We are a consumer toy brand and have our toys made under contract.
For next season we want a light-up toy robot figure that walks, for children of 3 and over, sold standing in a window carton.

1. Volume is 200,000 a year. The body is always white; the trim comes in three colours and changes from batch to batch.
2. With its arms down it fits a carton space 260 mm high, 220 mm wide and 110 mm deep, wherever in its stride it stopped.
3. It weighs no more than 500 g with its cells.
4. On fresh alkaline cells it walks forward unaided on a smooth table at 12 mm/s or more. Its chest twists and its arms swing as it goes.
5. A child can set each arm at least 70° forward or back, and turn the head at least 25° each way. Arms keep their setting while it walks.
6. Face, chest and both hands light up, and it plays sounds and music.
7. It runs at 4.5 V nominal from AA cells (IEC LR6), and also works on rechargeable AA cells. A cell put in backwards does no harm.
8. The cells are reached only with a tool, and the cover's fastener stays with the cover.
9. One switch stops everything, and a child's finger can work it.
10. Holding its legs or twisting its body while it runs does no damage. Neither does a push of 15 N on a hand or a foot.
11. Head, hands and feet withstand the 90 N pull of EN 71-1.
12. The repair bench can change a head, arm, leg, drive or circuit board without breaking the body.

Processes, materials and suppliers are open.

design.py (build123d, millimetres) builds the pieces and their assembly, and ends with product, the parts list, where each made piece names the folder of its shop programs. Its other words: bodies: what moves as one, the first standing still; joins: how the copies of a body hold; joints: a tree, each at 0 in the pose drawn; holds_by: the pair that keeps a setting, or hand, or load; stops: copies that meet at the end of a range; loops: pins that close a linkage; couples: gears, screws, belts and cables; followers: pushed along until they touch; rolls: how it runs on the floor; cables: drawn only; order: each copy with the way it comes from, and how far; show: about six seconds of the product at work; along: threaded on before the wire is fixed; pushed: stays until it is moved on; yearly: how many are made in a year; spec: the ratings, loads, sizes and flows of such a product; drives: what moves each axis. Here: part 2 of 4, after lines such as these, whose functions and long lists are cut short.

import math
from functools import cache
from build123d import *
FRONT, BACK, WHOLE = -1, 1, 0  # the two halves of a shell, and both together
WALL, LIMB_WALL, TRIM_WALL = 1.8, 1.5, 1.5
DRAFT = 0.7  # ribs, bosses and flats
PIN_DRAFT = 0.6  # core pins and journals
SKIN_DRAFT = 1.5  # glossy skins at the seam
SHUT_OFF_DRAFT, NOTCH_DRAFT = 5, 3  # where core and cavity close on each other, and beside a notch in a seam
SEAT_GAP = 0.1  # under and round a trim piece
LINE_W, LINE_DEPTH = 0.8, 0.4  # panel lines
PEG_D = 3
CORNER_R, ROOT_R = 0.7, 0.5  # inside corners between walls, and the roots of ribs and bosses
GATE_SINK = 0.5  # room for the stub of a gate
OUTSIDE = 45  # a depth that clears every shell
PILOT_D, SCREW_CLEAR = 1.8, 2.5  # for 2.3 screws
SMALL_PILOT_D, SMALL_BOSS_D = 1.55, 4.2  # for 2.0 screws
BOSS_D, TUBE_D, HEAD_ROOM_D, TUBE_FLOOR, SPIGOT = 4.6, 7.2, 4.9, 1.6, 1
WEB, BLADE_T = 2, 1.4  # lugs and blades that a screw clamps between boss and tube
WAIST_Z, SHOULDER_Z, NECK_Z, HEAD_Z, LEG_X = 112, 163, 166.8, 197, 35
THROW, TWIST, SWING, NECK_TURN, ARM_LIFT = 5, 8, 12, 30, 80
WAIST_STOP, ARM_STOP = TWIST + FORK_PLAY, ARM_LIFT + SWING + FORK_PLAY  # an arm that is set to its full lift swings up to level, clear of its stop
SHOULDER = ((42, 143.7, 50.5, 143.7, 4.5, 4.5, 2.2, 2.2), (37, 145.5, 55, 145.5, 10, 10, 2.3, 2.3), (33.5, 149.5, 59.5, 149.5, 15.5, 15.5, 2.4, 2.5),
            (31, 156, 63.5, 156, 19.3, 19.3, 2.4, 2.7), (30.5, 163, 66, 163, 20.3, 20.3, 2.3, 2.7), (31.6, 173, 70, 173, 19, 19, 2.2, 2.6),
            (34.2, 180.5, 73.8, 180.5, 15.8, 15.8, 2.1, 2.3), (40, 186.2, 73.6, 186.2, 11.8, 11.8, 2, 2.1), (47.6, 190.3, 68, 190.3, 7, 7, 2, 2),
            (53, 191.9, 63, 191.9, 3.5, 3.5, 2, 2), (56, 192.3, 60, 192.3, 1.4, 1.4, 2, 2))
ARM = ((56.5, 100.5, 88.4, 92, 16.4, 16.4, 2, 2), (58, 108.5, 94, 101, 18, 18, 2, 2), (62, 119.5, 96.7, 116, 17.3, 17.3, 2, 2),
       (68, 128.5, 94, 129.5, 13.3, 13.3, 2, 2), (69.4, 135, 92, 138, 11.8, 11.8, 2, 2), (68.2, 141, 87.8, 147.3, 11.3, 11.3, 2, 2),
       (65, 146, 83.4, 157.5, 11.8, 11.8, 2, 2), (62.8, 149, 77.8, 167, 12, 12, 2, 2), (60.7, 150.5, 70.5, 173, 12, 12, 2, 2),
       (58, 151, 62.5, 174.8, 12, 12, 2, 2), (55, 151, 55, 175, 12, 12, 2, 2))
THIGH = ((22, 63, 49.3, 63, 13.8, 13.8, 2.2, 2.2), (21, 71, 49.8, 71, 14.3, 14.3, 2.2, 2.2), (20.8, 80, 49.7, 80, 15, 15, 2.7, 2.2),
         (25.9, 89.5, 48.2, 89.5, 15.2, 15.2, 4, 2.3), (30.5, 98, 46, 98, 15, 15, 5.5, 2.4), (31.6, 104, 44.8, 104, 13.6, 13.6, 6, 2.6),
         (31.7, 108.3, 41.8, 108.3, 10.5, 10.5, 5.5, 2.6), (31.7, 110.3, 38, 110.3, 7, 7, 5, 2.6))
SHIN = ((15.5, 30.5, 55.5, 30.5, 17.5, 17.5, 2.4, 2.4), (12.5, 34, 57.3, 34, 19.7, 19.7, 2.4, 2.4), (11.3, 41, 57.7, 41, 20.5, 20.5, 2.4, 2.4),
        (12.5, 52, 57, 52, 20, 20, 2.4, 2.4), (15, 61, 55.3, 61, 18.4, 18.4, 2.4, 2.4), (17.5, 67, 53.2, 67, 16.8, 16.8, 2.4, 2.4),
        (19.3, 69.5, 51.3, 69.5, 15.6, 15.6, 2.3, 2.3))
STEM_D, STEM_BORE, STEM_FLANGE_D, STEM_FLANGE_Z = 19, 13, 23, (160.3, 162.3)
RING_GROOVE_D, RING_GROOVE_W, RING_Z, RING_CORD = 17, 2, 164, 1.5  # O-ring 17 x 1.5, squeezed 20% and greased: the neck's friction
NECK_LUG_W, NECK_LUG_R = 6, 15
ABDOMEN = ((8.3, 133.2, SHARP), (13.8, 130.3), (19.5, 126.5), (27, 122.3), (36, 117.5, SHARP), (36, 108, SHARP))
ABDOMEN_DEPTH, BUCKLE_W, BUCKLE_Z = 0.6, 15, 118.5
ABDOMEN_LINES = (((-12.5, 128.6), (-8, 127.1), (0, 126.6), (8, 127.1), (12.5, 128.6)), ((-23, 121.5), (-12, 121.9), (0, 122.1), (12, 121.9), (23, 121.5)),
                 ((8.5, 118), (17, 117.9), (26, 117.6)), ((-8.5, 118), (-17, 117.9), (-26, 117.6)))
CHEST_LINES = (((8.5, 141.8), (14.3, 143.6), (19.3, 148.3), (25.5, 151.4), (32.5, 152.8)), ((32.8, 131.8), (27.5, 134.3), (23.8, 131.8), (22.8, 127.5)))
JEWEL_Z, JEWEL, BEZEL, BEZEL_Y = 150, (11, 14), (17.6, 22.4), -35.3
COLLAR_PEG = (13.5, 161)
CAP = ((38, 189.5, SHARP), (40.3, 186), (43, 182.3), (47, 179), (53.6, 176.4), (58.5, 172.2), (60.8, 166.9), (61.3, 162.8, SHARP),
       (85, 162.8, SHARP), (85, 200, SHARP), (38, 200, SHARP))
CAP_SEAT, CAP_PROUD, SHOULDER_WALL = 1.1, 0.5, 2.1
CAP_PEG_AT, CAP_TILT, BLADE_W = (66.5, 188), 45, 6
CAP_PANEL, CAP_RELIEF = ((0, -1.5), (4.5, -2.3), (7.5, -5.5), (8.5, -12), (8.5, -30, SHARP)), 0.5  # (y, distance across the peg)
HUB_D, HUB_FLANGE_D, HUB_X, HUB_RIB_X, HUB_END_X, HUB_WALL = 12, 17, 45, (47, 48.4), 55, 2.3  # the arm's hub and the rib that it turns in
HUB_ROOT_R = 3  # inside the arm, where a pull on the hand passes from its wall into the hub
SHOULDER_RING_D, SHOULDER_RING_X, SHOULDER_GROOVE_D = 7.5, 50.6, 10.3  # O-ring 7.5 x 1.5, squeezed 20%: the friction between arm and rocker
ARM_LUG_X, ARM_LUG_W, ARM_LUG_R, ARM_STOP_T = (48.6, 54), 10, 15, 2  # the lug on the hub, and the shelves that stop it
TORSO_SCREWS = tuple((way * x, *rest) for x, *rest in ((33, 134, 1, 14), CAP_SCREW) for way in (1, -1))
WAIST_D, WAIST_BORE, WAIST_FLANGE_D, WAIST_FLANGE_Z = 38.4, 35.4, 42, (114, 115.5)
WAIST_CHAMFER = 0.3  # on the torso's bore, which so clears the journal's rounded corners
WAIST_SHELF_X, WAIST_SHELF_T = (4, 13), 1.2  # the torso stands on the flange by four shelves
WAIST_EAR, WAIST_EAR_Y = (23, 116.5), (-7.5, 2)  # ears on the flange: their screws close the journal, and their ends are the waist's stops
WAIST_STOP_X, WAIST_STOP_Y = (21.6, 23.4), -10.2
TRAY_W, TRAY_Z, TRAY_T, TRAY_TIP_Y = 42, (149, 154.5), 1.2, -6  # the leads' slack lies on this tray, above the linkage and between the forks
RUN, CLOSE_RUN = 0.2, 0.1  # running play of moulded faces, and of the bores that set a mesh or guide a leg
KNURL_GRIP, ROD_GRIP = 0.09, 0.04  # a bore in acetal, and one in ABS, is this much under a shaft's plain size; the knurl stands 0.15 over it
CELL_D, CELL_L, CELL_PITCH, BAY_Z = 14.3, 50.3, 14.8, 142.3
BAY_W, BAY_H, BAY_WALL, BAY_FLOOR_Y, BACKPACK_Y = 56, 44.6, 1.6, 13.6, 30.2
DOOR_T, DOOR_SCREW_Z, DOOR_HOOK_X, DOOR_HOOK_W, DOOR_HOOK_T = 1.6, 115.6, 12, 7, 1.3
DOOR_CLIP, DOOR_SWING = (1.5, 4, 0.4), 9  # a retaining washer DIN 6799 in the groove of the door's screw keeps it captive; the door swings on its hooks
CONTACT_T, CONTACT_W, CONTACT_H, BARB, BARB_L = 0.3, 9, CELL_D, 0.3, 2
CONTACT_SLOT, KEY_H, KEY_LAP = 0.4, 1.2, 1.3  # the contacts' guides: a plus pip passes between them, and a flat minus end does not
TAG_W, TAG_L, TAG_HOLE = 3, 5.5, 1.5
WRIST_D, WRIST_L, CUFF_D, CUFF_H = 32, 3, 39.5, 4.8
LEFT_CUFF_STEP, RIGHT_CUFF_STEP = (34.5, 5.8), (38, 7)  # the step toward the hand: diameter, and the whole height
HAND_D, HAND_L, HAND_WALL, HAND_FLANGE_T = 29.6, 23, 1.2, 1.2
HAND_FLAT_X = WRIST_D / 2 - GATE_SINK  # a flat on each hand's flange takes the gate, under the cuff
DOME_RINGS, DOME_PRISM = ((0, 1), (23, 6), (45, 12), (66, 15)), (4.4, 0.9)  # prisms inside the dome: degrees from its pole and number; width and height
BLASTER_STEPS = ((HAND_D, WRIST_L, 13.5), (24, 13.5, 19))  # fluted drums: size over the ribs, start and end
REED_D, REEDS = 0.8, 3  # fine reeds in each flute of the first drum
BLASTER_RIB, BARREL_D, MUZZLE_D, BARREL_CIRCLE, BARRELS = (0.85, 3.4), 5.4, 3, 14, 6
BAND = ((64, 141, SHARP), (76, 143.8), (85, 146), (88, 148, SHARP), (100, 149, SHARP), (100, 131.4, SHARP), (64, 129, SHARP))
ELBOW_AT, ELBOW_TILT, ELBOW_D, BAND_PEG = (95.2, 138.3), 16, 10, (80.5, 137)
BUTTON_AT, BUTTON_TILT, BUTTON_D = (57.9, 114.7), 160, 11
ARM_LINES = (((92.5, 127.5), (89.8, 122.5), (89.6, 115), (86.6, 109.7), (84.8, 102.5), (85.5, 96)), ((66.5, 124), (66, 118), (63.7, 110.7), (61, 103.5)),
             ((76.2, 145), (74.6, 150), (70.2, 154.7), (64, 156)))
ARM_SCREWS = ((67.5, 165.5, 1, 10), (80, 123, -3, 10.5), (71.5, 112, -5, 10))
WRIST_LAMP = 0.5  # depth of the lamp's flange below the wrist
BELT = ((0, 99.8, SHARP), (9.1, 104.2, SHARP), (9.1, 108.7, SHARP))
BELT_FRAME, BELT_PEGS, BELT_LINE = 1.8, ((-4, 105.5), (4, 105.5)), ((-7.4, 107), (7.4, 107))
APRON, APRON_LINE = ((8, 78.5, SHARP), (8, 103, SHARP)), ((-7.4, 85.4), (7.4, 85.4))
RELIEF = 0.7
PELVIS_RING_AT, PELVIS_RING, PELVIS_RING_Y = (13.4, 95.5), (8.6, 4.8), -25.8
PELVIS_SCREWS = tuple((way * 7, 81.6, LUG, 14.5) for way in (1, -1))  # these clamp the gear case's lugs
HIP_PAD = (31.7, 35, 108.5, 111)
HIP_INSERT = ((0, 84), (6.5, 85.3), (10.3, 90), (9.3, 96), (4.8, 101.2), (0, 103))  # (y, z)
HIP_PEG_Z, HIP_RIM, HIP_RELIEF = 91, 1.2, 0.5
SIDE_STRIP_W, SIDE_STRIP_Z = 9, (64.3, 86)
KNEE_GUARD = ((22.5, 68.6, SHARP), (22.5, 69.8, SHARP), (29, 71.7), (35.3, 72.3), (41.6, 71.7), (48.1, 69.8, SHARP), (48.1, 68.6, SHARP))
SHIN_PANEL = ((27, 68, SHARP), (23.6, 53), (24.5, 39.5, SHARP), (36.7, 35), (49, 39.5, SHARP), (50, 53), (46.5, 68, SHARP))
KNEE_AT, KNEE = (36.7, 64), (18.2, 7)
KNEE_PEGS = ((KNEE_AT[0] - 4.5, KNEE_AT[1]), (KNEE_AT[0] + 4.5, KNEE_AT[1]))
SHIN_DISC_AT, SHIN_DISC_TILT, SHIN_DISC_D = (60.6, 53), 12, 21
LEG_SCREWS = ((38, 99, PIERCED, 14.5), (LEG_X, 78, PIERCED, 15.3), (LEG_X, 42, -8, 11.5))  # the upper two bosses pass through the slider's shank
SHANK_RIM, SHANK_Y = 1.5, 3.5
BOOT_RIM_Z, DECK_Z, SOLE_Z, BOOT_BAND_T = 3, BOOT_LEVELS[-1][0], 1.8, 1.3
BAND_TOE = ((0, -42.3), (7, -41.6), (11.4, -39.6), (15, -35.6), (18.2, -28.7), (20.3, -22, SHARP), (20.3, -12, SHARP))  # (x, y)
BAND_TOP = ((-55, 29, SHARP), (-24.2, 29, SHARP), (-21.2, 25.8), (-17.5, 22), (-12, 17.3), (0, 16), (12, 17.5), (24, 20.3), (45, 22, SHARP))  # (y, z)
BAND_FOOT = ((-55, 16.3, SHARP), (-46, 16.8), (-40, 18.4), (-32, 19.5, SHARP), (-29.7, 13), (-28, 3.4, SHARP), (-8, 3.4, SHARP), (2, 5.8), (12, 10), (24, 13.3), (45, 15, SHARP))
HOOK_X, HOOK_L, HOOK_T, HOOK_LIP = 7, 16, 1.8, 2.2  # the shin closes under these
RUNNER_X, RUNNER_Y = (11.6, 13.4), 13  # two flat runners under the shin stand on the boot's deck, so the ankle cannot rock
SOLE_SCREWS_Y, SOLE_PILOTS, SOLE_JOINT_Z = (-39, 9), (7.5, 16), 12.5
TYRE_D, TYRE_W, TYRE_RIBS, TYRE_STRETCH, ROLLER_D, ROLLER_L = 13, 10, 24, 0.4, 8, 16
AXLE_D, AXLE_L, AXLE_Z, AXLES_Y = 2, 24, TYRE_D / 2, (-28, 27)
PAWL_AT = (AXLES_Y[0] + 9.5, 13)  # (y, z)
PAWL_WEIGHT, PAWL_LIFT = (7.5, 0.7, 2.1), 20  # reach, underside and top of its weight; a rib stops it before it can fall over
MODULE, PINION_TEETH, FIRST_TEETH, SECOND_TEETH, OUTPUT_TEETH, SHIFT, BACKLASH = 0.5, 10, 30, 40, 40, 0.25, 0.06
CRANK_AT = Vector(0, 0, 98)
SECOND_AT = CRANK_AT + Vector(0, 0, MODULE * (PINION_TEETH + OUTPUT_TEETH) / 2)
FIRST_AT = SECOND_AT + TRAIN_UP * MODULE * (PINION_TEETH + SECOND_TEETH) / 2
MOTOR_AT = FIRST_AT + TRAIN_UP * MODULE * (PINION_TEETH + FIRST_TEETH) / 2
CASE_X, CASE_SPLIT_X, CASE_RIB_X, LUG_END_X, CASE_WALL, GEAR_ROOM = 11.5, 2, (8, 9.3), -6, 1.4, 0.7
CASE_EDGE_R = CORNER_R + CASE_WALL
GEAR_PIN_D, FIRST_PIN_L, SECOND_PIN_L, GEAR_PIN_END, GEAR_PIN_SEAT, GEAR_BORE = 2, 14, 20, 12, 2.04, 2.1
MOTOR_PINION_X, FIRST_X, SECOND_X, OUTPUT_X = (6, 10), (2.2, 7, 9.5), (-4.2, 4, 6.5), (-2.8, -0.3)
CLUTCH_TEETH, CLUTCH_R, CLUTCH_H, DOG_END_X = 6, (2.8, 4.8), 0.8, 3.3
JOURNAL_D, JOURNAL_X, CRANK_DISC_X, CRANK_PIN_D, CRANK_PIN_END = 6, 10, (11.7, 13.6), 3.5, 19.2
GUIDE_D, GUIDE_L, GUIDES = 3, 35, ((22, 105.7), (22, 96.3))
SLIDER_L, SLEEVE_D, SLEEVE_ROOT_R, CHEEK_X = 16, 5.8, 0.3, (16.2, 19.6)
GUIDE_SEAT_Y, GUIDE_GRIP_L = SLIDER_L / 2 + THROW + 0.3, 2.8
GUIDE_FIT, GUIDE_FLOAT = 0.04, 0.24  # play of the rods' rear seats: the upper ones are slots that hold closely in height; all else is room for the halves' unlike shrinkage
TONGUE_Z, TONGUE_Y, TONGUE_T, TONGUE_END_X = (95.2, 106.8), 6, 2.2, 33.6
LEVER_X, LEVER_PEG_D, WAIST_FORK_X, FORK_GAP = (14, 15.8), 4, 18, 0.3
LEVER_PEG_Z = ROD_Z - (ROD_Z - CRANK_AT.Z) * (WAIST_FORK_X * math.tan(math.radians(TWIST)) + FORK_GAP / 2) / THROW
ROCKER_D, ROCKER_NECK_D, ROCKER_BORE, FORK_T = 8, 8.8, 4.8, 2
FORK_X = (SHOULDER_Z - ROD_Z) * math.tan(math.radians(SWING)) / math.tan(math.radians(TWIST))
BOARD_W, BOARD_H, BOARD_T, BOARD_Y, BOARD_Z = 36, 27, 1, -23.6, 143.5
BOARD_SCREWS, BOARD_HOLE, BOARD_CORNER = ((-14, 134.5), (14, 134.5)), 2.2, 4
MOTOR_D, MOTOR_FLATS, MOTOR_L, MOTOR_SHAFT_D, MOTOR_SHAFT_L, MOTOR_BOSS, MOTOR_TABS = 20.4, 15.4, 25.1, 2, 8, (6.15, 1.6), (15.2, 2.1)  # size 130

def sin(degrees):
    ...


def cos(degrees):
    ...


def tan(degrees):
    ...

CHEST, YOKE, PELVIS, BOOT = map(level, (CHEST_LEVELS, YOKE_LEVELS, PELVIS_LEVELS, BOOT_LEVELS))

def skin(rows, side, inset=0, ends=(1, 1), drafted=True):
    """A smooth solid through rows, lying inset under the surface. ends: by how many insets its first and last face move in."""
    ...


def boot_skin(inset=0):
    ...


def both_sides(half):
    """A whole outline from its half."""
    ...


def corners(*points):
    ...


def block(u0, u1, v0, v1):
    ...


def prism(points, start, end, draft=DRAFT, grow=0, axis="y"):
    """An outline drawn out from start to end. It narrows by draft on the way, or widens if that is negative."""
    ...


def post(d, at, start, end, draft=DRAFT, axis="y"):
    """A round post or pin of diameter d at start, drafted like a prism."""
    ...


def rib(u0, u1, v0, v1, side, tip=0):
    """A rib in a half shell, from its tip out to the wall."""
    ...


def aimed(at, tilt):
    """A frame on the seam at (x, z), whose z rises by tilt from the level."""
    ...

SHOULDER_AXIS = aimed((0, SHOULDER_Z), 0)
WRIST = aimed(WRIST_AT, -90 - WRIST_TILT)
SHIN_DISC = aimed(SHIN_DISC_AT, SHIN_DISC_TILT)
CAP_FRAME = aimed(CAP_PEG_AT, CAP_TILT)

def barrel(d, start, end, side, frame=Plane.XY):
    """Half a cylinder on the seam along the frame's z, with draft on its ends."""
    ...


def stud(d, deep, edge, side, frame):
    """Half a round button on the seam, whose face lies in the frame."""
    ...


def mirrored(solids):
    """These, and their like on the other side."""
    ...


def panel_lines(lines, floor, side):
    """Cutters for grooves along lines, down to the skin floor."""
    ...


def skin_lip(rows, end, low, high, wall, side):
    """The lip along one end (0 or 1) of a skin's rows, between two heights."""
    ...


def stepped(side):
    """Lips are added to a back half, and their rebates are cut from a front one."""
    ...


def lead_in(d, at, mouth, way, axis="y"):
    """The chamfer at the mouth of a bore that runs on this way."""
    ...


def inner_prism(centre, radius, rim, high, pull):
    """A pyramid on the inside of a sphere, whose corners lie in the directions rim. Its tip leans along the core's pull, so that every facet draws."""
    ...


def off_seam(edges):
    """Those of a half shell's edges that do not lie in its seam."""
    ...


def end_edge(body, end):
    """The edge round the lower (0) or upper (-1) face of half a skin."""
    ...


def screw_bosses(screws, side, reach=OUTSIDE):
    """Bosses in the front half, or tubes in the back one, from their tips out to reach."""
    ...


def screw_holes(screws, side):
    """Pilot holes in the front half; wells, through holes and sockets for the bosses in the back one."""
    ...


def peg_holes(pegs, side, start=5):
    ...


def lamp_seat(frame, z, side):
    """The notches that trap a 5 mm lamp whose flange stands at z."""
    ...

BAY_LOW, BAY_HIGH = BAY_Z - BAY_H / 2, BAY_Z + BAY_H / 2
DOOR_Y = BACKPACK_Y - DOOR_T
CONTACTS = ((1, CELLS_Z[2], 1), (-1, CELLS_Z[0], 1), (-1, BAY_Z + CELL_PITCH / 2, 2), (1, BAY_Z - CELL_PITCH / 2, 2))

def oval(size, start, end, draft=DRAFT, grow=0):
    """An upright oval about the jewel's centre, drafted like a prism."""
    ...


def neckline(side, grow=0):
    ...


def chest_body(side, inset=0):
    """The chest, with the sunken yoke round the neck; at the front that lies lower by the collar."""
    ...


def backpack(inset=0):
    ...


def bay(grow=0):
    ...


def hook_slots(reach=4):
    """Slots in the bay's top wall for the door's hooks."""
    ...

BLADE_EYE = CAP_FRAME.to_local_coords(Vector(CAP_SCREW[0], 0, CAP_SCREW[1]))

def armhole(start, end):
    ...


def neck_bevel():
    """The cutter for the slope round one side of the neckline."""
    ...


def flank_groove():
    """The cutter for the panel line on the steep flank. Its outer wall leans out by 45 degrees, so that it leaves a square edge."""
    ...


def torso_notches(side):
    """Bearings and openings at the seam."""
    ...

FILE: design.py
def shoulder_room(side):
    """The inside of one shoulder, with the rib that holds the arm's hub and the shelf that stops its lug."""
    corner = Vector(ARM_LUG_W / 2, ARM_LUG_R - ARM_LUG_W / 2 * tan(DRAFT)).rotate(Axis.Z, -ARM_STOP)
    tip = HUB_FLANGE_D / 2 - 2
    top = SHOULDER_Z + corner.Y - (corner.X - tip) * tan(DRAFT)
    with BuildPart() as room:
        add(skin(SHOULDER, side, SHOULDER_WALL))
        add(rib(*HUB_RIB_X, 130, 200, side), mode=Mode.SUBTRACT)
        fillet(off_seam(room.edges(Select.NEW)), ROOT_R)
        add(rib(HUB_RIB_X[1] - 0.5, ARM_LUG_X[1] - 0.3, top - ARM_STOP_T, top, side, tip), mode=Mode.SUBTRACT)
    return room.part


def waist_shelves(side):
    """Their undersides have the same draft as the flange's top, so the torso stands on its whole width and cannot rock."""
    shelves = mirrored([rib(*WAIST_SHELF_X, WAIST_FLANGE_Z[1], WAIST_FLANGE_Z[1] + WAIST_SHELF_T, side)])
    return [shelf - post(WAIST_BORE + 2 * RUN, (0, 0), WAIST_Z, WAIST_Z + 10, 0, "z") for shelf in shelves]


def torso_lips(side):
    return mirrored([skin_lip(CHEST, 1, 124, 144, WALL, side), skin_lip(SHOULDER, 0, 176, 185, SHOULDER_WALL, side)])


def torso_room(side):
    """The torso's inside, with what stands in it."""
    with BuildPart() as room:
        add(chest_body(side, WALL))
        fillet(end_edge(room, 0), CORNER_R)
        if side == FRONT:
            add(oval(BEZEL, BEZEL_Y + WALL - 0.3, -22, -DRAFT, -WALL + 0.2))
            add([post(SMALL_BOSS_D, at, BOARD_Y, -OUTSIDE, -DRAFT) for at in BOARD_SCREWS], mode=Mode.SUBTRACT)
            add(mirrored([rib(BOARD_W / 2 - 1.8, BOARD_W / 2 - 0.2, 146, 152, side, -BOARD_Y)]), mode=Mode.SUBTRACT)  # under the board's plugs
            stop = NECK_LUG_R * sin(NECK_TURN) + NECK_LUG_W / 2 * cos(NECK_TURN)
            add(mirrored([rib(stop, stop + 1.6, STEM_FLANGE_Z[0], NECK_Z, side, 9)]), mode=Mode.SUBTRACT)  # the neck's stops
            add(mirrored([rib(*WAIST_STOP_X, WAIST_Z, WAIST_EAR[1] + BOSS_D / 2, side, -WAIST_STOP_Y)]), mode=Mode.SUBTRACT)  # the waist's stops
        else:
            add(backpack(WALL) & prism(block(-50, 50, 100, BAY_HIGH - 3), 0, BAY_FLOOR_Y, 0))
            add(prism(block(-BAY_W / 2, BAY_W / 2, BAY_LOW, BAY_HIGH), BAY_FLOOR_Y - BAY_WALL, OUTSIDE, -DRAFT, BAY_WALL), mode=Mode.SUBTRACT)
            fillet(room.edges(Select.NEW).filter_by(GeomType.BSPLINE).filter_by(lambda edge: edge.length > BAY_H / 2), ROOT_R)
        add(rib(-STEM_FLANGE_D / 2, STEM_FLANGE_D / 2, STEM_FLANGE_Z[1] + RUN, NECK_Z + 2, side), mode=Mode.SUBTRACT)  # the neck's bearing
        if side == BACK:
            fillet(room.edges(Select.NEW).filter_by(lambda edge: edge.length > STEM_FLANGE_D / 3), ROOT_R)
        add(mirrored(shoulder_room(side).solids()))
        add(mirrored([rib(FORK_X + 1.3, FORK_X + 2.6, SHOULDER_Z - 7, 180, side)]), mode=Mode.SUBTRACT)  # the rockers' inner bearings
        add(mirrored([rib(FORK_X - 2.7, FORK_X - 1.2, SHOULDER_Z + 3.4, 180, side)]), mode=Mode.SUBTRACT)  # these keep the rockers in the hubs
        add(rib(WAIST_FORK_X - 0.8, WAIST_FORK_X + 0.8, LEVER_PEG_Z - 3, LEVER_PEG_Z + 3, side, LEVER_PEG_D / 2 + FORK_GAP), mode=Mode.SUBTRACT)  # fork for the lever's peg
        add([*waist_shelves(side), *screw_bosses(TORSO_SCREWS, side)], mode=Mode.SUBTRACT)
    return room.part


def lead_tray():
    """A channel that stands on the floor of the battery bay."""
    (low, high), half = TRAY_Z, TRAY_W / 2
    section = corners((half, low), (half, high), (half - TRAY_T, high), (half - TRAY_T, low + TRAY_T))
    with BuildPart() as tray:
        add(prism(both_sides(section), TRAY_TIP_Y, BAY_FLOOR_Y - BAY_WALL / 2, -PIN_DRAFT))
        outer, inner, _ = tray.edges().group_by(Axis.Y)[1].group_by(Axis.Z)
        fillet(outer, CORNER_R + TRAY_T)
        fillet(inner, CORNER_R)
    return tray.part


def torso_half(side):
    with BuildPart() as torso:
        add(chest_body(side))
        with BuildPart(mode=Mode.SUBTRACT):  # the abdomen lies lower than the breastplate and the buckle
            add(prism(both_sides(ABDOMEN), 0, side * OUTSIDE, -DRAFT))
            add(prism(block(-BUCKLE_W / 2, BUCKLE_W / 2, 100, BUCKLE_Z), 0, side * OUTSIDE, 0), mode=Mode.SUBTRACT)
            add(skin(CHEST, side, ABDOMEN_DEPTH, (-1, 1)), mode=Mode.SUBTRACT)
        if side == FRONT:
            add(panel_lines(ABDOMEN_LINES, skin(CHEST, side, ABDOMEN_DEPTH + 0.3), side), mode=Mode.SUBTRACT)
            add(mirrored([*panel_lines(CHEST_LINES, skin(CHEST, side, LINE_DEPTH), side), flank_groove()]), mode=Mode.SUBTRACT)
            add(mirrored([neck_bevel()]), mode=Mode.SUBTRACT)
            with BuildPart() as bezel:
                add(oval(BEZEL, BEZEL_Y, -22, -DRAFT))
                chamfer(bezel.edges().sort_by(Axis.Y)[0], 1)
        with BuildPart(mode=Mode.PRIVATE) as shoulder:
            add(skin(SHOULDER, side))
            add(prism(CAP, 0, side * OUTSIDE, -DRAFT) - skin(SHOULDER, side, CAP_SEAT), mode=Mode.SUBTRACT)
        add(mirrored(shoulder.solids()))
        if side == BACK:
            add(backpack())
            add(post(BOSS_D + 0.8, (0, DOOR_SCREW_Z + 0.01), DOOR_Y - DOOR_CLIP[2], 20, -DRAFT))
        add(torso_room(side), mode=Mode.SUBTRACT)
        add(torso_lips(side), mode=stepped(side))
        add(screw_bosses(TORSO_SCREWS, side, 0))
        add([*torso_notches(side), *screw_holes(TORSO_SCREWS, side)], mode=Mode.SUBTRACT)
        rims = torso.edges().filter_by(GeomType.ELLIPSE).filter_by_position(Axis.Z, WAIST_Z, WAIST_Z + WALL + 0.5)
        chamfer(rims.filter_by(lambda edge: edge.length > WAIST_D), WAIST_CHAMFER)
        if side == FRONT:
            add(oval(JEWEL, -30, -OUTSIDE, 0, SEAT_GAP), mode=Mode.SUBTRACT)
            add(mirrored(peg_holes([COLLAR_PEG], side, 15)), mode=Mode.SUBTRACT)
            add([post(SMALL_PILOT_D, at, BOARD_Y, BOARD_Y - 4.5, 0) for at in BOARD_SCREWS], mode=Mode.SUBTRACT)
        else:
            add(lead_tray())
            fillet(torso.edges(Select.NEW), ROOT_R)
            add(battery_room(), mode=Mode.SUBTRACT)
    return torso.part


def battery_room():
    """The bay with the contacts' guides, the door's seat, and the holes for tags, hooks and screw."""
    with BuildPart() as room:
        add(bay())
        fillet([*room.edges().filter_by(Axis.X).group_by(Axis.Y)[0], *room.edges().group_by(Axis.Y)[1]], CORNER_R)
        for end, z, cells in CONTACTS:
            half = (CONTACT_W + (cells - 1) * CELL_PITCH) / 2
            for way in (1, -1):
                guide = prism(block(BAY_W / 2 - KEY_H, BAY_W / 2 + 1, *sorted((z + way * (half - KEY_LAP), z + way * (half + KEY_LAP)))), BAY_FLOOR_Y, DOOR_Y, 0.52)
                add(guide if end > 0 else guide.mirror(Plane.YZ), mode=Mode.SUBTRACT)
        for end, z, cells in CONTACTS:
            half = (CONTACT_W + (cells - 1) * CELL_PITCH) / 2 + SEAT_GAP
            add(prism(block(*sorted((end * (BAY_W / 2 - CONTACT_SLOT), end * BAY_W / 2)), z - half, z + half), BAY_FLOOR_Y, BACKPACK_Y, -0.52))
            if cells == 1:
                add(prism(block(*sorted((end * (BAY_W / 2 - 1.2), end * BAY_W / 2)), z - TAG_W / 2 - RUN, z + TAG_W / 2 + RUN), BAY_FLOOR_Y, BAY_FLOOR_Y - 2.5, 0))
        add(prism(block(-BAY_W / 2 - 0.2, BAY_W / 2 + 0.2, 105, BAY_Z), DOOR_Y, OUTSIDE, 0))
        add(post(PILOT_D, (0, DOOR_SCREW_Z), DOOR_Y, 20, PIN_DRAFT))
        add(hook_slots())
    return room.part


def make_chest():
    return torso_half(FRONT)


def make_back():
    return torso_half(BACK)


def make_collar():
    with BuildPart() as collar:
        add(skin(YOKE, FRONT, -TRIM_WALL))
        add(neckline(FRONT, -SEAT_GAP), mode=Mode.INTERSECT)
        add(skin(YOKE, FRONT, -SEAT_GAP), mode=Mode.SUBTRACT)
        add(oval(BEZEL, BEZEL_Y, -20, -DRAFT, SEAT_GAP), mode=Mode.SUBTRACT)
        add(barrel(STEM_D + 3 * RUN, STEM_FLANGE_Z[0], NECK_Z + 2, FRONT), mode=Mode.SUBTRACT)
        add(mirrored([post(PEG_D, COLLAR_PEG, -20.5, -OUTSIDE, 0) & skin(YOKE, FRONT, -TRIM_WALL / 2)]))
    return collar.part


def make_jewel():
    seat, wall = BEZEL_Y + WALL - 0.3, 1.2
    with BuildPart() as jewel:
        add(oval(BEZEL, seat, seat + wall, 0, -WALL))
        split(bisect_by=Plane.YZ.offset(BEZEL[0] / 2 - WALL - GATE_SINK), keep=Keep.BOTTOM)  # a flat for the gate
        for inset, mode in ((0, Mode.ADD), (wall, Mode.SUBTRACT)):
            rings = ((seat + (2 if inset else 0), 1), (BEZEL_Y + 0.6, 0.99), (BEZEL_Y - 0.6 + inset / 2, 0.86), (BEZEL_Y - 1.6 + inset, 0.55), (BEZEL_Y - 2 + inset, 0.2))
            for y, size in rings:
                with BuildSketch(Plane.XZ.offset(-y)):
                    with Locations((0, JEWEL_Z)):
                        Ellipse((JEWEL[0] / 2 - inset) * size, (JEWEL[1] / 2 - inset) * size)
            loft(ruled=True, mode=mode)  # faceted, like a cut stone
    return jewel.part


def make_shoulder_cap():
    with BuildPart(mode=Mode.PRIVATE) as hood:
        add(skin(SHOULDER, WHOLE, -CAP_PROUD))
        panel = prism([(p[1], p[0], *p[2:]) for p in both_sides(CAP_PANEL)], -20, 10, 0, axis="z")
        add(CAP_FRAME.from_local_coords(panel) & skin(SHOULDER, WHOLE, -CAP_PROUD - CAP_RELIEF))
        add(prism(CAP, -OUTSIDE, OUTSIDE, 0, -SEAT_GAP), mode=Mode.INTERSECT)
        add(skin(SHOULDER, WHOLE, CAP_SEAT - SEAT_GAP), mode=Mode.SUBTRACT)
        add(armhole(HUB_END_X, 90), mode=Mode.SUBTRACT)
    with BuildPart() as cap:
        add(CAP_FRAME.to_local_coords(hood.solid()))
        add(post(PEG_D, (0, 0), -2.5, 5, 0, "z") & CAP_FRAME.to_local_coords(skin(SHOULDER, WHOLE, 0.3)))
        with BuildPart():  # the blade that a screw of the torso clamps
            half = BLADE_T / 2 - 0.05
            add(prism(block(BLADE_EYE.X - BLADE_W / 2, BLADE_EYE.X + BLADE_W / 2, -half, half), BLADE_EYE.Z - BLADE_W / 2, 3, -0.52, axis="z"))
            chamfer(edges().group_by(Axis.Z)[0].filter_by(Axis.Y), 1.6)
            add(CAP_FRAME.to_local_coords(skin(SHOULDER, WHOLE, 0.3)), mode=Mode.INTERSECT)
            add(post(SCREW_CLEAR, (BLADE_EYE.X, BLADE_EYE.Z), -BLADE_T, BLADE_T, 0), mode=Mode.SUBTRACT)
    return cap.part


def make_battery_door():
    """It hooks into the bay's top wall, swings shut and is screwed at its foot."""
    top = BAY_HIGH - SEAT_GAP
    with BuildPart() as door:
        with BuildSketch(Plane.XZ.offset(-DOOR_Y)):
            with Locations((0, (top + BAY_LOW - BAY_WALL) / 2)):
                RectangleRounded(BAY_W, top - BAY_LOW + BAY_WALL, 0.8)
            with Locations((0, DOOR_SCREW_Z + 2)):
                SlotCenterToCenter(4, 6.6, rotation=90)
            with Locations((0, DOOR_SCREW_Z)):
                Circle(SCREW_CLEAR / 2, mode=Mode.SUBTRACT)
        extrude(amount=-DOOR_T)
        with BuildSketch(Plane.XZ.offset(-DOOR_Y)):
            with Locations((-DOOR_HOOK_X, top - 0.2), (DOOR_HOOK_X, top - 0.2)):
                Rectangle(DOOR_HOOK_W, 3.8)
        extrude(amount=DOOR_HOOK_T)
        with BuildSketch(Plane.XZ.offset(-BACKPACK_Y)):  # thumb grip
            with Locations((0, BAY_LOW + 7)):
                with GridLocations(0, 2.4, 1, 3):
                    SlotOverall(14, 1.1)
        extrude(amount=LINE_DEPTH, mode=Mode.SUBTRACT)
    return door.part


# ---------------------------------------------------------------- arms and hands


def arm_notches(side):
    """The hub's bore with the groove of its friction ring, and the lamp's seat in the wrist."""
    steps = ((ROCKER_D + RUN, HUB_X - 1, HUB_END_X + RUN), (ROCKER_BORE + 0.6, HUB_END_X - 1, HUB_END_X + 4),
             (SHOULDER_GROOVE_D, SHOULDER_RING_X - RING_GROOVE_W / 2, SHOULDER_RING_X + RING_GROOVE_W / 2))
    return [*(barrel(*step, side, SHOULDER_AXIS) for step in steps), *lamp_seat(WRIST, WRIST_LAMP, side)]


def wrist_room(side, inset):
    return barrel(WRIST_D - 2 * inset, -4, WRIST_L - inset + 0.2, side, WRIST)


def arm_lips(side):
    return [skin_lip(ARM, 0, 103, 150.4, LIMB_WALL, side), skin_lip(ARM, 1, 95, 174.4, LIMB_WALL, side)]


@cache
def arm_half(side):
    with BuildPart(mode=Mode.PRIVATE) as room:
        add([skin(ARM, side, LIMB_WALL), wrist_room(side, LIMB_WALL)])
        add(screw_bosses(ARM_SCREWS, side), mode=Mode.SUBTRACT)
        add(rib(HUB_END_X, HUB_END_X + HUB_WALL, SHOULDER_Z - 15, SHOULDER_Z + 15, side), mode=Mode.SUBTRACT)
        fillet(off_seam(room.edges(Select.NEW)), HUB_ROOT_R)
        add(WRIST.from_local_coords(rib(-4.2, 4.2, WRIST_LAMP - 1.2, WRIST_L + 1, side)), mode=Mode.SUBTRACT)
    with BuildPart() as arm:
        add(skin(ARM, side))
        add(panel_lines(ARM_LINES, skin(ARM, side, LINE_DEPTH), side), mode=Mode.SUBTRACT)
        add(stud(BUTTON_D, 3.5, 0.8, side, aimed(BUTTON_AT, BUTTON_TILT)))
        add(barrel(WRIST_D, -1, WRIST_L, side, WRIST))
        add(barrel(HUB_D, HUB_X + 0.5, ARM_LUG_X[0] + 0.5, side, SHOULDER_AXIS))
        add([barrel(HUB_FLANGE_D, *span, side, SHOULDER_AXIS) for span in ((HUB_X, HUB_RIB_X[0] - RUN), (ARM_LUG_X[0], HUB_END_X + 1))])
        add(prism(block(ARM_LUG_X[0] + 0.1, ARM_LUG_X[1] - 0.1, SHOULDER_Z + HUB_D / 2, SHOULDER_Z + ARM_LUG_R), 0, side * ARM_LUG_W / 2))
        add(room.part, mode=Mode.SUBTRACT)
        add(arm_lips(side), mode=stepped(side))
        add(screw_bosses(ARM_SCREWS, side, 0))
        add([*arm_notches(side), *screw_holes(ARM_SCREWS, side)], mode=Mode.SUBTRACT)
        add(peg_holes([BAND_PEG], side), mode=Mode.SUBTRACT)
    return arm.part


def other_hand(part):
    with BuildPart() as twin:
        add(part.mirror(Plane.YZ))
    return twin.part


def make_left_arm_front():
    return arm_half(FRONT)


def make_left_arm_back():
    return arm_half(BACK)


def make_right_arm_front():
    return other_hand(arm_half(FRONT))


def make_right_arm_back():
    return other_hand(arm_half(BACK))


@cache
def make_elbow_band_a():
    """The front half on the left arm, and the back half on the right one."""
    with BuildPart() as band:
        add(skin(ARM, FRONT, -TRIM_WALL - SEAT_GAP))
        add(prism(BAND, 0, -OUTSIDE), mode=Mode.INTERSECT)
        add(stud(ELBOW_D, 4.5, 2, FRONT, aimed(ELBOW_AT, ELBOW_TILT)))
        add(skin(ARM, FRONT, -SEAT_GAP), mode=Mode.SUBTRACT)
        add(post(PEG_D, BAND_PEG, -9, -OUTSIDE, 0) & skin(ARM, FRONT, -TRIM_WALL / 2))
    return band.part


def make_elbow_band_b():
    return other_hand(make_elbow_band_a())


def cuff(step_d, height):
    """It goes over the wrist, and its lip holds the hand's flange."""
    with BuildPart() as ring:
        Cylinder(CUFF_D / 2, CUFF_H, align=(Align.CENTER, Align.CENTER, Align.MIN))
        fillet(ring.edges().filter_by(GeomType.CIRCLE), 2.2)
        add(post(step_d, (0, 0), CUFF_H / 2, height, 3, "z"))
        fillet(ring.edges().sort_by(Axis.Z)[-1], 0.7)
        add(post(WRIST_D + 2 * RUN, (0, 0), WRIST_L + HAND_FLANGE_T, 0, -DRAFT, "z"), mode=Mode.SUBTRACT)
        Cylinder(HAND_D / 2 + 2 * SEAT_GAP, 2 * height, mode=Mode.SUBTRACT)
        chamfer(ring.edges().filter_by(GeomType.CIRCLE).group_by(Axis.Z)[0].sort_by(SortBy.RADIUS)[0], 0.4)
    return ring.part


def make_left_cuff():
    return cuff(*LEFT_CUFF_STEP)


def make_right_cuff():
    return cuff(*RIGHT_CUFF_STEP)


def make_dome():
    """A light ball: each facet of its prisms throws a beam of the colour-changing lamp another way."""
    r, rim = HAND_D / 2, WRIST_L + HAND_FLANGE_T
    centre, inner, (wide, high) = HAND_L - r, r - HAND_WALL, DOME_PRISM
    square = [Vector(u * wide / 2, v * wide / 2, inner).normalized() for u, v in ((1, 1), (-1, 1), (-1, -1), (1, -1))]
    cells = [[way.rotate(Axis.Y, lean).rotate(Axis.Z, 360 * (k + 0.5) / count) for way in square] for lean, count in DOME_RINGS for k in range(count)]
    with BuildPart() as dome:
        with BuildSketch(Plane.XZ):
            with BuildLine():
                Polyline((r, centre), (r + SEAT_GAP, rim), (WRIST_D / 2, rim), (WRIST_D / 2, WRIST_L), (inner + SEAT_GAP, WRIST_L), (inner, centre))
                RadiusArc((inner, centre), (0, HAND_L - HAND_WALL), -inner)
                Line((0, HAND_L - HAND_WALL), (0, HAND_L))
                RadiusArc((0, HAND_L), (r, centre), r)
            make_face()
        revolve(axis=Axis.Z)
        split(bisect_by=Plane.YZ.offset(HAND_FLAT_X), keep=Keep.BOTTOM)
        add([inner_prism(Vector(0, 0, centre), inner, cell, high, Vector(0, 0, -1)) for cell in cells])
    return dome.part

def make_blaster():
    rib_h, rib_w = BLASTER_RIB
    face = BLASTER_STEPS[-1][2]
    with BuildPart() as blaster:
        with BuildSketch(Plane.XY.offset(WRIST_L)):
            Circle(WRIST_D / 2)
        extrude(amount=HAND_FLANGE_T)
        split(bisect_by=Plane.YZ.offset(HAND_FLAT_X), keep=Keep.BOTTOM)
        for size, start, end in BLASTER_STEPS:
            drum = size / 2 - 1
            with BuildSketch(Plane.XY.offset(start)):
                Circle(drum)
                with PolarLocations(drum, 2 * BARRELS):
                    Rectangle(2 * rib_h, rib_w)
            extrude(amount=end - start, taper=1)
        size, start, end = BLASTER_STEPS[0]
        reed = post(REED_D, (size / 2 - 1.1, 0), start + HAND_FLANGE_T, end - 0.5, 0.6, "z")
        add([reed.rotate(Axis.Z, 180 / BARRELS * (k + 0.5 + (i - (REEDS - 1) / 2) / (2 * REEDS))) for k in range(2 * BARRELS) for i in range(REEDS)])
        with BuildSketch(Plane.XY.offset(face)):  # barrels
            with PolarLocations(BARREL_CIRCLE / 2, BARRELS):
                Circle(BARREL_D / 2)
        extrude(amount=HAND_L - face, taper=1)
        fillet(blaster.edges(Select.LAST).filter_by(lambda edge: edge.is_closed).group_by(Axis.Z)[0], ROOT_R)
        with BuildSketch(Plane.XY.offset(HAND_L)):  # muzzles
            with PolarLocations(BARREL_CIRCLE / 2, BARRELS):
                Circle(MUZZLE_D / 2)
        extrude(amount=face - HAND_L, taper=1, mode=Mode.SUBTRACT)
        fillet(blaster.edges(Select.LAST).filter_by(lambda edge: edge.is_closed).group_by(Axis.Z)[0], ROOT_R)
        for size, start, end in BLASTER_STEPS:  # hollow, for the lamp
            mouth = max(WRIST_L, start - HAND_WALL)
            with BuildSketch(Plane.XY.offset(mouth)):
                Circle(size / 2 - 1 - HAND_WALL)
            extrude(amount=end - HAND_WALL - mouth, taper=1, mode=Mode.SUBTRACT)
            fillet(blaster.edges(Select.LAST).sort_by(Axis.Z)[-1], CORNER_R)
    return blaster.part


# ---------------------------------------------------------------- pelvis

CASE_R = MODULE * (OUTPUT_TEETH + 2) / 2 + GEAR_ROOM + CASE_WALL


def pelvis_notches(side):
    """The waist's bore, the slots in which the legs' tongues run, and in the front half the ways down for the crank pins."""
    slots = [prism(block(25, 40, TONGUE_Z[0] - 1, TONGUE_Z[1] + 1), 0, side * (TONGUE_Y + THROW + 0.5), NOTCH_DRAFT)]
    if side == FRONT:
        slots.append(prism(block(LEVER_X[0], CRANK_PIN_END + 0.3, WAIST_Z - 3.4, WAIST_FLANGE_Z[1] + 0.5), 0, -CRANK_PIN_D / 2 - 0.3))
    return [barrel(WAIST_BORE, WAIST_Z - 3.5, WAIST_FLANGE_Z[1] + 1.5, side), *mirrored(slots)]


def pelvis_lips(side):
    return mirrored([skin_lip(PELVIS, 1, 77, 94, LIMB_WALL, side)])


def waist_ear(side):
    """A screw's boss on the flange; the front one ends in a face that lands flat on its stop."""
    end = WAIST_EAR_Y[side == BACK]
    with BuildPart() as ear:
        add([post(BOSS_D + 0.2, WAIST_EAR, 0, end), prism(block(WAIST_BORE / 2 - 0.5, WAIST_EAR[0], *WAIST_FLANGE_Z), 0, end)])
        add(post(SCREW_CLEAR if side == BACK else PILOT_D, WAIST_EAR, 0, end, PIN_DRAFT * (side == FRONT)), mode=Mode.SUBTRACT)
        add(prism(block(0, OUTSIDE, WAIST_Z, WAIST_Z + 10), WAIST_STOP_Y, -OUTSIDE, 0).rotate(Axis.Z, WAIST_STOP), mode=Mode.SUBTRACT)
    return ear.solid()


def waist_journal(side):
    """The neck between shoulder and flange that the torso turns on."""
    with BuildPart() as journal:
        add([barrel(WAIST_FLANGE_D, WAIST_Z - 2, WAIST_Z - RUN, side), barrel(WAIST_FLANGE_D, *WAIST_FLANGE_Z, side)])
        add(barrel(WAIST_D, WAIST_Z - 1, WAIST_FLANGE_Z[1] - 0.5, side))
        fillet(off_seam(journal.edges(Select.NEW)), ROOT_R)
    return journal.part


def guide_seat(at, side):
    """The rods are pressed into the front half, and their rear ends find their seats in the back one."""
    floor = side * GUIDE_L / 2 + RUN * (side == BACK)
    mouth, upper = floor - side * GUIDE_GRIP_L, at == GUIDES[0]
    d = GUIDE_D - ROD_GRIP if side == FRONT else GUIDE_D + (GUIDE_FIT if upper else GUIDE_FLOAT)
    with BuildPart() as seat:
        for start, end, flare in ((floor, mouth, PIN_DRAFT * (side == BACK)), (mouth, side * GUIDE_SEAT_Y, 15)):  # bore and lead-in
            with BuildSketch(Plane.XZ.offset(-start)):
                with Locations(at):
                    if side == BACK and upper:
                        SlotOverall(GUIDE_D + GUIDE_FLOAT, d)
                    else:
                        Circle(d / 2)
            extrude(amount=start - end, taper=-flare)
    return seat.solid()


def pelvis_half(side):
    with BuildPart(mode=Mode.PRIVATE) as room:
        add(skin(PELVIS, side, LIMB_WALL))
        fillet(end_edge(room, -1), CORNER_R)
        add(mirrored([post(SLEEVE_D, GUIDES[1], side * GUIDE_SEAT_Y, side * OUTSIDE, -SKIN_DRAFT)]), mode=Mode.SUBTRACT)
        fillet(room.edges(Select.NEW), SLEEVE_ROOT_R)
        for way in (1, -1):  # these bear on the gear case's end walls and sides, and take the waist's push off its ears
            tip = CASE_R - abs(way * CASE_RIB_X[0] - CASE_SPLIT_X) * tan(DRAFT)
            add(rib(*sorted(way * x for x in CASE_RIB_X), CRANK_AT.Z, WAIST_Z, side, tip), mode=Mode.SUBTRACT)
            fillet(room.edges(Select.NEW).filter_by(lambda edge: side * edge.center().Y > CASE_R + SEAT_GAP), ROOT_R)
            add(rib(*sorted((way * (CASE_X + 0.06), way * (CASE_X + 1.2))), WAIST_Z - 6, WAIST_Z, side, CASE_R - 2 * CASE_EDGE_R), mode=Mode.SUBTRACT)
        add(mirrored([post(SLEEVE_D, GUIDES[0], side * GUIDE_SEAT_Y, side * OUTSIDE, -SKIN_DRAFT)]), mode=Mode.SUBTRACT)
        add(screw_bosses(PELVIS_SCREWS, side), mode=Mode.SUBTRACT)
    with BuildPart() as pelvis:
        add(skin(PELVIS, side))
        if side == FRONT:
            add(prism(both_sides(APRON), -5, -OUTSIDE) & skin(PELVIS, side, -RELIEF / 2))
            add(panel_lines([APRON_LINE], skin(PELVIS, side, -SEAT_GAP), side), mode=Mode.SUBTRACT)
            add(prism(both_sides(BELT), -5, -OUTSIDE, 0, BELT_FRAME) & skin(PELVIS, side, -RELIEF - 0.4))
            add(prism(both_sides(BELT), -5, -OUTSIDE, 0, SEAT_GAP) - skin(PELVIS, side, -SEAT_GAP), mode=Mode.SUBTRACT)
            with BuildPart(mode=Mode.PRIVATE) as ring:
                add(post(PELVIS_RING[0], PELVIS_RING_AT, PELVIS_RING_Y, -20, -4))
                add(post(PELVIS_RING[1], PELVIS_RING_AT, PELVIS_RING_Y, -20, 4), mode=Mode.SUBTRACT)
                fillet(ring.edges().group_by(Axis.Y)[0], 0.6)
            add(mirrored(ring.solids()))
        add(waist_journal(side))
        add(mirrored([waist_ear(side)]))
        add(room.part, mode=Mode.SUBTRACT)
        add(pelvis_lips(side), mode=stepped(side))
        add([*pelvis_notches(side), *screw_holes(PELVIS_SCREWS, side)], mode=Mode.SUBTRACT)
        add(mirrored([guide_seat(at, side) for at in GUIDES]), mode=Mode.SUBTRACT)
        if side == FRONT:
            add(peg_holes(BELT_PEGS, side, 19), mode=Mode.SUBTRACT)
    return pelvis.part


def make_pelvis_front():
    return pelvis_half(FRONT)


def make_pelvis_back():
    return pelvis_half(BACK)


def make_belt_plate():
    with BuildPart() as plate:
        add(prism(both_sides(BELT), -5, -OUTSIDE, 0))
        add(skin(PELVIS, FRONT, -2 * SEAT_GAP - TRIM_WALL), mode=Mode.INTERSECT)
        add(skin(PELVIS, FRONT, -2 * SEAT_GAP), mode=Mode.SUBTRACT)
        add([post(PEG_D, at, -22, -25.6, 0) for at in BELT_PEGS])
        add(panel_lines([BELT_LINE], skin(PELVIS, FRONT, LINE_DEPTH - 2 * SEAT_GAP - TRIM_WALL), FRONT), mode=Mode.SUBTRACT)
    return plate.part


# ---------------------------------------------------------------- legs and boots


def knee_outline(grow=0):
    with BuildPart() as slot:
        with BuildSketch(Plane.XZ.offset(8)):
            with Locations(KNEE_AT):
                SlotOverall(KNEE[0] + 2 * grow, KNEE[1] + 2 * grow)
        extrude(amount=20)
    return slot.part


def leg_notches(side):
    """Openings at the seam for the slider's tongue, the boot's hooks and the inserts' pegs."""
    stem = HOOK_X + HOOK_T + SEAT_GAP + HOOK_L / 2 * tan(NOTCH_DRAFT)
    play = SEAT_GAP + TONGUE_Y * tan(NOTCH_DRAFT)
    return [prism(block(25, TONGUE_END_X + 0.6, TONGUE_Z[0] - play, TONGUE_Z[1] + play), 0, side * (TONGUE_Y + SEAT_GAP), NOTCH_DRAFT),
            prism(block(LEG_X - stem, LEG_X + stem, DECK_Z - 0.6, DECK_Z + 4), 0, side * (HOOK_L / 2 + SEAT_GAP), NOTCH_DRAFT),
            barrel(PEG_D + SEAT_GAP, 43, 52, side, aimed((0, HIP_PEG_Z), 0)), barrel(PEG_D + SEAT_GAP, -8, 0, side, SHIN_DISC)]


def leg_lips(side):
    return [skin_lip(rows, end, low, high, LIMB_WALL, side)
            for rows, end, low, high in ((THIGH, 0, 71, 93), (THIGH, 1, 71, 88.5), (THIGH, 1, 93.5, 108), (SHIN, 0, 33, 67), (SHIN, 1, 33, 49.5), (SHIN, 1, 54.5, 67))]


@cache
def leg_half(side):
    with BuildPart(mode=Mode.PRIVATE) as room:
        add([skin(THIGH, side, LIMB_WALL), skin(SHIN, side, LIMB_WALL)])
        add(screw_bosses(LEG_SCREWS, side), mode=Mode.SUBTRACT)
        add([rib(15, 55, z - 0.45, z + 0.45, side, SHANK_Y) for x, z, *_ in LEG_SCREWS[:2]], mode=Mode.SUBTRACT)  # these brace the bosses and grip the shank's rim
    with BuildPart() as leg:
        add([skin(THIGH, side), skin(SHIN, side)])
        add(prism(block(HIP_PAD[0] + 0.4, *HIP_PAD[1:]), 0, side * 5))
        add([prism(block(*(LEG_X + way * x for x in RUNNER_X), DECK_Z, DECK_Z + 1), 0, side * RUNNER_Y, 0) for way in (1, -1)])
        strip = prism(block(LEG_X + 10, 70, *SIDE_STRIP_Z), 0, side * SIDE_STRIP_W / 2)  # it runs from the hip insert's seat down to the disc
        add([(strip + prism(both_sides(HIP_INSERT), LEG_X + 3, 70, 0, HIP_RIM, "x")) & skin(THIGH, side, -HIP_RELIEF), strip & skin(SHIN, side, -HIP_RELIEF)])
        if side == FRONT:
            add(prism(KNEE_GUARD, -7, -OUTSIDE) & skin(THIGH, side, -RELIEF - 0.3))
            add((prism(SHIN_PANEL, -8, -OUTSIDE, 0) - knee_outline(SEAT_GAP)) & skin(SHIN, side, -RELIEF))
        add(room.part, mode=Mode.SUBTRACT)
        add(leg_lips(side), mode=stepped(side))
        add(screw_bosses(LEG_SCREWS, side, 0))
        add([*leg_notches(side), *screw_holes(LEG_SCREWS, side)], mode=Mode.SUBTRACT)
        if side == FRONT:
            add(peg_holes(KNEE_PEGS, side), mode=Mode.SUBTRACT)
    return leg.part


def make_left_leg_front():
    return leg_half(FRONT)


def make_left_leg_back():
    return leg_half(BACK)


def make_right_leg_front():
    return other_hand(leg_half(FRONT))


def make_right_leg_back():
    return other_hand(leg_half(BACK))


@cache
def make_left_knee_plate():
    with BuildPart() as plate:
        add(knee_outline())
        add(skin(SHIN, FRONT, -SEAT_GAP - 1.8), mode=Mode.INTERSECT)
        add(skin(SHIN, FRONT, -SEAT_GAP), mode=Mode.SUBTRACT)
        add([post(PEG_D, at, -14.5, -OUTSIDE, 0) & skin(SHIN, FRONT, -1) for at in KNEE_PEGS])
    return plate.part


def make_right_knee_plate():
    return other_hand(make_left_knee_plate())


def make_hip_insert():
    with BuildPart() as insert:
        add(prism(both_sides(HIP_INSERT), 40, 55, 0, axis="x"))
        add(skin(THIGH, WHOLE, -HIP_RELIEF - SEAT_GAP - 1.1), mode=Mode.INTERSECT)
        add(skin(THIGH, WHOLE, -HIP_RELIEF - SEAT_GAP), mode=Mode.SUBTRACT)
        add(post(PEG_D, (0, HIP_PEG_Z), 45, 49, 0, "x"))
    return insert.part


def make_shin_disc():
    with BuildPart() as disc:
        add(post(SHIN_DISC_D - 0.6, (0, 0), 0, -9, -4, "z"))
        fillet(disc.edges().sort_by(Axis.Z)[-1], 2.5)
        with BuildSketch():  # ring round the centre
            Circle(5.4)
            Circle(4.2, mode=Mode.SUBTRACT)
        extrude(amount=-0.5, mode=Mode.SUBTRACT)
        add(post(SHIN_DISC_D - 4.4, (0, 0), -1.8, -9, -8, "z"), mode=Mode.SUBTRACT)
        add(SHIN_DISC.to_local_coords(skin(SHIN, WHOLE, -SEAT_GAP)), mode=Mode.SUBTRACT)
        add(post(PEG_D, (0, 0), -1, -6.5, 0, "z"))
    return disc.part


PINS_AT = [*((y, AXLE_Z) for y in AXLES_Y), PAWL_AT]
CHEEK_IN = ROLLER_L / 2 + RUN


def hook_windows():
    """Under the hooks' lips the deck is open, for the core that forms them. The lips lie close over the shin's floor."""
    lip_z = SHIN[0][1] + LIMB_WALL + HOOK_L / 2 * tan(DRAFT) + SEAT_GAP / 2
    window = prism(block(HOOK_X, HOOK_X + HOOK_T + HOOK_LIP + 0.3, -HOOK_L / 2 - 0.3, HOOK_L / 2 + 0.3), lip_z, DECK_Z - LIMB_WALL - 0.5, -NOTCH_DRAFT, axis="z")
    return mirrored([window.split(Plane.YZ.offset(HOOK_X + HOOK_T))])


def make_boot():
    with BuildPart(mode=Mode.PRIVATE) as room:
        add(boot_skin(LIMB_WALL))
        fillet(room.faces().sort_by(Axis.Z)[-1].edges(), CORNER_R)
        add([post(BOSS_D, (0, y), SOLE_JOINT_Z, OUTSIDE, -DRAFT, "z") for y in SOLE_SCREWS_Y], mode=Mode.SUBTRACT)
        fillet(room.edges(Select.NEW), ROOT_R)
        keepers = [prism(block(CHEEK_IN + 0.4, 40, y - 0.6, y + 0.6), z + AXLE_D / 2, OUTSIDE, -PIN_DRAFT, axis="z") for y, z in PINS_AT]
        add(mirrored(keepers), mode=Mode.SUBTRACT)  # the axles bear on these ribs
        fillet(room.edges(Select.NEW).filter_by(lambda edge: edge.length > BOSS_D), ROOT_R)
        lifted = Vector(PAWL_AT) + Vector(-PAWL_WEIGHT[0], PAWL_WEIGHT[2]).rotate(Axis.Z, -PAWL_LIFT)
        add(prism(block(-4, 4, lifted.X - 0.6, lifted.X + 0.6), lifted.Y, OUTSIDE, -PIN_DRAFT, axis="z"), mode=Mode.SUBTRACT)  # the pawl's stop
        fillet(room.edges(Select.NEW), ROOT_R)
    with BuildPart() as boot:
        add(boot_skin())
        add(room.part, mode=Mode.SUBTRACT)
        split(bisect_by=Plane.XY.offset(BOOT_RIM_Z))
        add(mirrored([prism(block(HOOK_X, HOOK_X + HOOK_T + HOOK_LIP, -HOOK_L / 2, HOOK_L / 2), DECK_Z, DECK_Z + LIMB_WALL + 1.9, axis="z")]))
        fillet(boot.edges(Select.LAST).group_by(Axis.Z)[0].filter_by_position(Axis.X, -HOOK_X - RUN, HOOK_X + RUN), CORNER_R)
        add(hook_windows(), mode=Mode.SUBTRACT)
        add([post(PILOT_D, (0, y), SOLE_JOINT_Z, SOLE_JOINT_Z + depth, PIN_DRAFT, "z") for y, depth in zip(SOLE_SCREWS_Y, SOLE_PILOTS)], mode=Mode.SUBTRACT)
    return boot.part


def make_boot_band():
    with BuildPart() as band:
        add(boot_skin(-SEAT_GAP - BOOT_BAND_T))
        add(prism((*BAND_FOOT, *BAND_TOP[::-1]), -OUTSIDE, OUTSIDE, 0, axis="x"), mode=Mode.INTERSECT)
        add(prism(both_sides(BAND_TOE), 20, OUTSIDE, 0, axis="z"), mode=Mode.SUBTRACT)
        add(boot_skin(-SEAT_GAP), mode=Mode.SUBTRACT)
    return band.part


def sole_wells(grow=0):
    return [post(HEAD_ROOM_D + 2 * grow, (0, y), SOLE_JOINT_Z - TUBE_FLOOR + grow, 0, -DRAFT, "z") for y in SOLE_SCREWS_Y]


def make_sole():
    """Its upper side is."""
    slab = lambda low, high: prism(block(-60, 60, -60, 60), low, high, 0, axis="z")
    with BuildPart() as sole:
        add(boot_skin(0.6) & slab(SOLE_Z, BOOT_RIM_Z))
        lip, inside = (boot_skin(LIMB_WALL + inset) & slab(BOOT_RIM_Z, BOOT_RIM_Z + 2) for inset in (SEAT_GAP, 1.3))
        add(lip - Solid.extrude(inside.faces().sort_by(Axis.Z)[-1], (0, 0, -2)))  # it stands inside the boot
        add([post(TUBE_D, (0, y), SOLE_JOINT_Z, SOLE_Z + 0.5, -DRAFT, "z") for y in SOLE_SCREWS_Y])
        for y, z in PINS_AT:  # cradles of the axles
            add(mirrored([prism(block(CHEEK_IN + 0.1, AXLE_L / 2 + 1.4, y - 2.2, y + 2.2), z + AXLE_D / 2, BOOT_RIM_Z - 0.5, -PIN_DRAFT, axis="z")]))
            with BuildSketch(Plane.YZ):
                with Locations((y, z + 2)):
                    SlotCenterToCenter(4, AXLE_D + 0.05, rotation=90)
            extrude(amount=AXLE_L / 2 + RUN, both=True, mode=Mode.SUBTRACT)
        with BuildSketch():
            with Locations(*[(0, y) for y in AXLES_Y]):
                RectangleRounded(2 * CHEEK_IN - 0.1, TYRE_D - 0.6, 0.5)
        extrude(amount=BOOT_RIM_Z, mode=Mode.SUBTRACT)
        add(sole_wells(), mode=Mode.SUBTRACT)
        add([post(SCREW_CLEAR, (0, y), SOLE_Z, SOLE_JOINT_Z, 0, "z") for y in SOLE_SCREWS_Y], mode=Mode.SUBTRACT)
    return sole.part


# ---------------------------------------------------------------- gearbox


def gear_outline(teeth, shift):
    """Involute teeth of 20 degrees; the first one points along the sketch's x."""
    pitch = MODULE * teeth / 2
    base, root, tip = pitch * cos(20), pitch - MODULE * (1.35 - shift), pitch + MODULE * (1 + shift)
    involute = lambda r: math.degrees(math.sqrt(max(r / base, 1) ** 2 - 1) - math.acos(min(base / r, 1)))
    at_base = math.degrees((MODULE * (math.pi / 2 + 2 * shift * tan(20)) - BACKLASH) / (2 * pitch)) + involute(pitch)
    start = max(base, root)
    with BuildSketch() as wheel:
        with BuildLine():
            for k in range(teeth):
                flank = lambda r, way, tooth=k: Vector(r, 0).rotate(Axis.Z, 360 * tooth / teeth + way * (at_base - involute(r)))
                for way in (-1, 1):
                    ThreePointArc(*(flank(r, way) for r in (start, (start + tip) / 2, tip)))
                    if root < start:
                        Line(flank(root, way), flank(start, way))
                Line(flank(tip, -1), flank(tip, 1))
                Line(flank(root, 1), flank(root, -1, k + 1))
        make_face()
    return wheel.sketch


def meshing(phase, teeth, centre, other_teeth, other_centre):
    """The phase at which another gear meshes with this one."""
    line = math.degrees(math.atan2(other_centre.Z - centre.Z, other_centre.Y - centre.Y))
    return line + 180 - (180 - teeth * (line - phase)) / other_teeth


SECOND_PHASE = meshing(0, OUTPUT_TEETH, CRANK_AT, PINION_TEETH, SECOND_AT)
FIRST_PHASE = meshing(SECOND_PHASE, SECOND_TEETH, SECOND_AT, PINION_TEETH, FIRST_AT)
MOTOR_PHASE = meshing(FIRST_PHASE, FIRST_TEETH, FIRST_AT, PINION_TEETH, MOTOR_AT)


def spur(teeth, start, end, lead=False):
    """Teeth between two places on the x axis; pinions are shifted out and wheels in. lead: the ends that slide into mesh are chamfered."""
    shift = SHIFT if teeth == PINION_TEETH else -SHIFT
    with BuildPart() as gear:
        with BuildSketch(Plane.YZ.offset(start)):
            add(gear_outline(teeth, shift))
        extrude(amount=end - start)
        if lead:
            add(rod(MODULE * (teeth + 2 * shift), start, end, -50), mode=Mode.INTERSECT)
    return gear.part


def rod(d, start, end, draft=0, at=(0, 0)):
    """A round along x."""
    return post(d, at, start, end, draft, "x")


def waisted(d, start, end, at=(0, 0), axis="x"):
    """A bore that two core pins form from its ends; it is d in the middle."""
    return [post(d, at, (start + end) / 2, mouth, -PIN_DRAFT, axis) for mouth in (start, end)]


def collared(d, length, collar, collar_at):
    """A headed wire along z."""
    with BuildPart() as wire:
        add(post(d, (0, 0), -length / 2, length / 2, 0, "z"))
        chamfer(wire.edges().filter_by(GeomType.CIRCLE), 0.3)
        add(post(collar[0], (0, 0), collar_at, collar_at + collar[1], 0, "z"))
        fillet(wire.edges().filter_by(GeomType.CIRCLE).sort_by(SortBy.RADIUS)[-2:], 0.3)
    return wire.part


def make_motor_pinion():
    """It is pressed on until the flat punch meets the shaft's end, before the motor goes into the case."""
    with BuildPart() as pinion:
        add(spur(PINION_TEETH, *MOTOR_PINION_X))
        add([rod(MOTOR_SHAFT_D - KNURL_GRIP, *MOTOR_PINION_X), lead_in(MOTOR_SHAFT_D - 0.2, (0, 0), MOTOR_PINION_X[0], 1, "x")], mode=Mode.SUBTRACT)
    return pinion.part


def make_first_gear():
    start, step, end = FIRST_X
    with BuildPart() as gear:
        add([spur(PINION_TEETH, start, step, lead=True), spur(FIRST_TEETH, step, end - 0.2, lead=True), rod(4.6, end - 0.2, end)])
        add(rod(GEAR_BORE, start, end), mode=Mode.SUBTRACT)
    return gear.part


def make_second_gear():
    start, step, end = SECOND_X
    with BuildPart() as gear:
        add([spur(PINION_TEETH, start, OUTPUT_X[1] + 0.6, lead=True), rod(6.6, step, OUTPUT_X[1] + 0.6, 1), spur(SECOND_TEETH, step, end - 0.2), rod(4.6, end - 0.2, end)])
        add(rod(GEAR_BORE, start, end), mode=Mode.SUBTRACT)
    return gear.part


CLUTCH_X = OUTPUT_X[1] + CLUTCH_H


def clutch_teeth(play):
    """Radial teeth with flanks of 45 degrees, which ride over each other when the legs are held."""
    deep, half = CLUTCH_H - 0.15 + play, 0.4 + play / 2
    tooth = prism(corners((CLUTCH_X, -half - deep), (CLUTCH_X, half + deep), (CLUTCH_X - deep, half), (CLUTCH_X - deep, -half)),
                  CLUTCH_R[0] - 8 * play, CLUTCH_R[1] + 8 * play, 0)
    return [tooth.rotate(Axis.X, 360 * k / CLUTCH_TEETH) for k in range(CLUTCH_TEETH)]
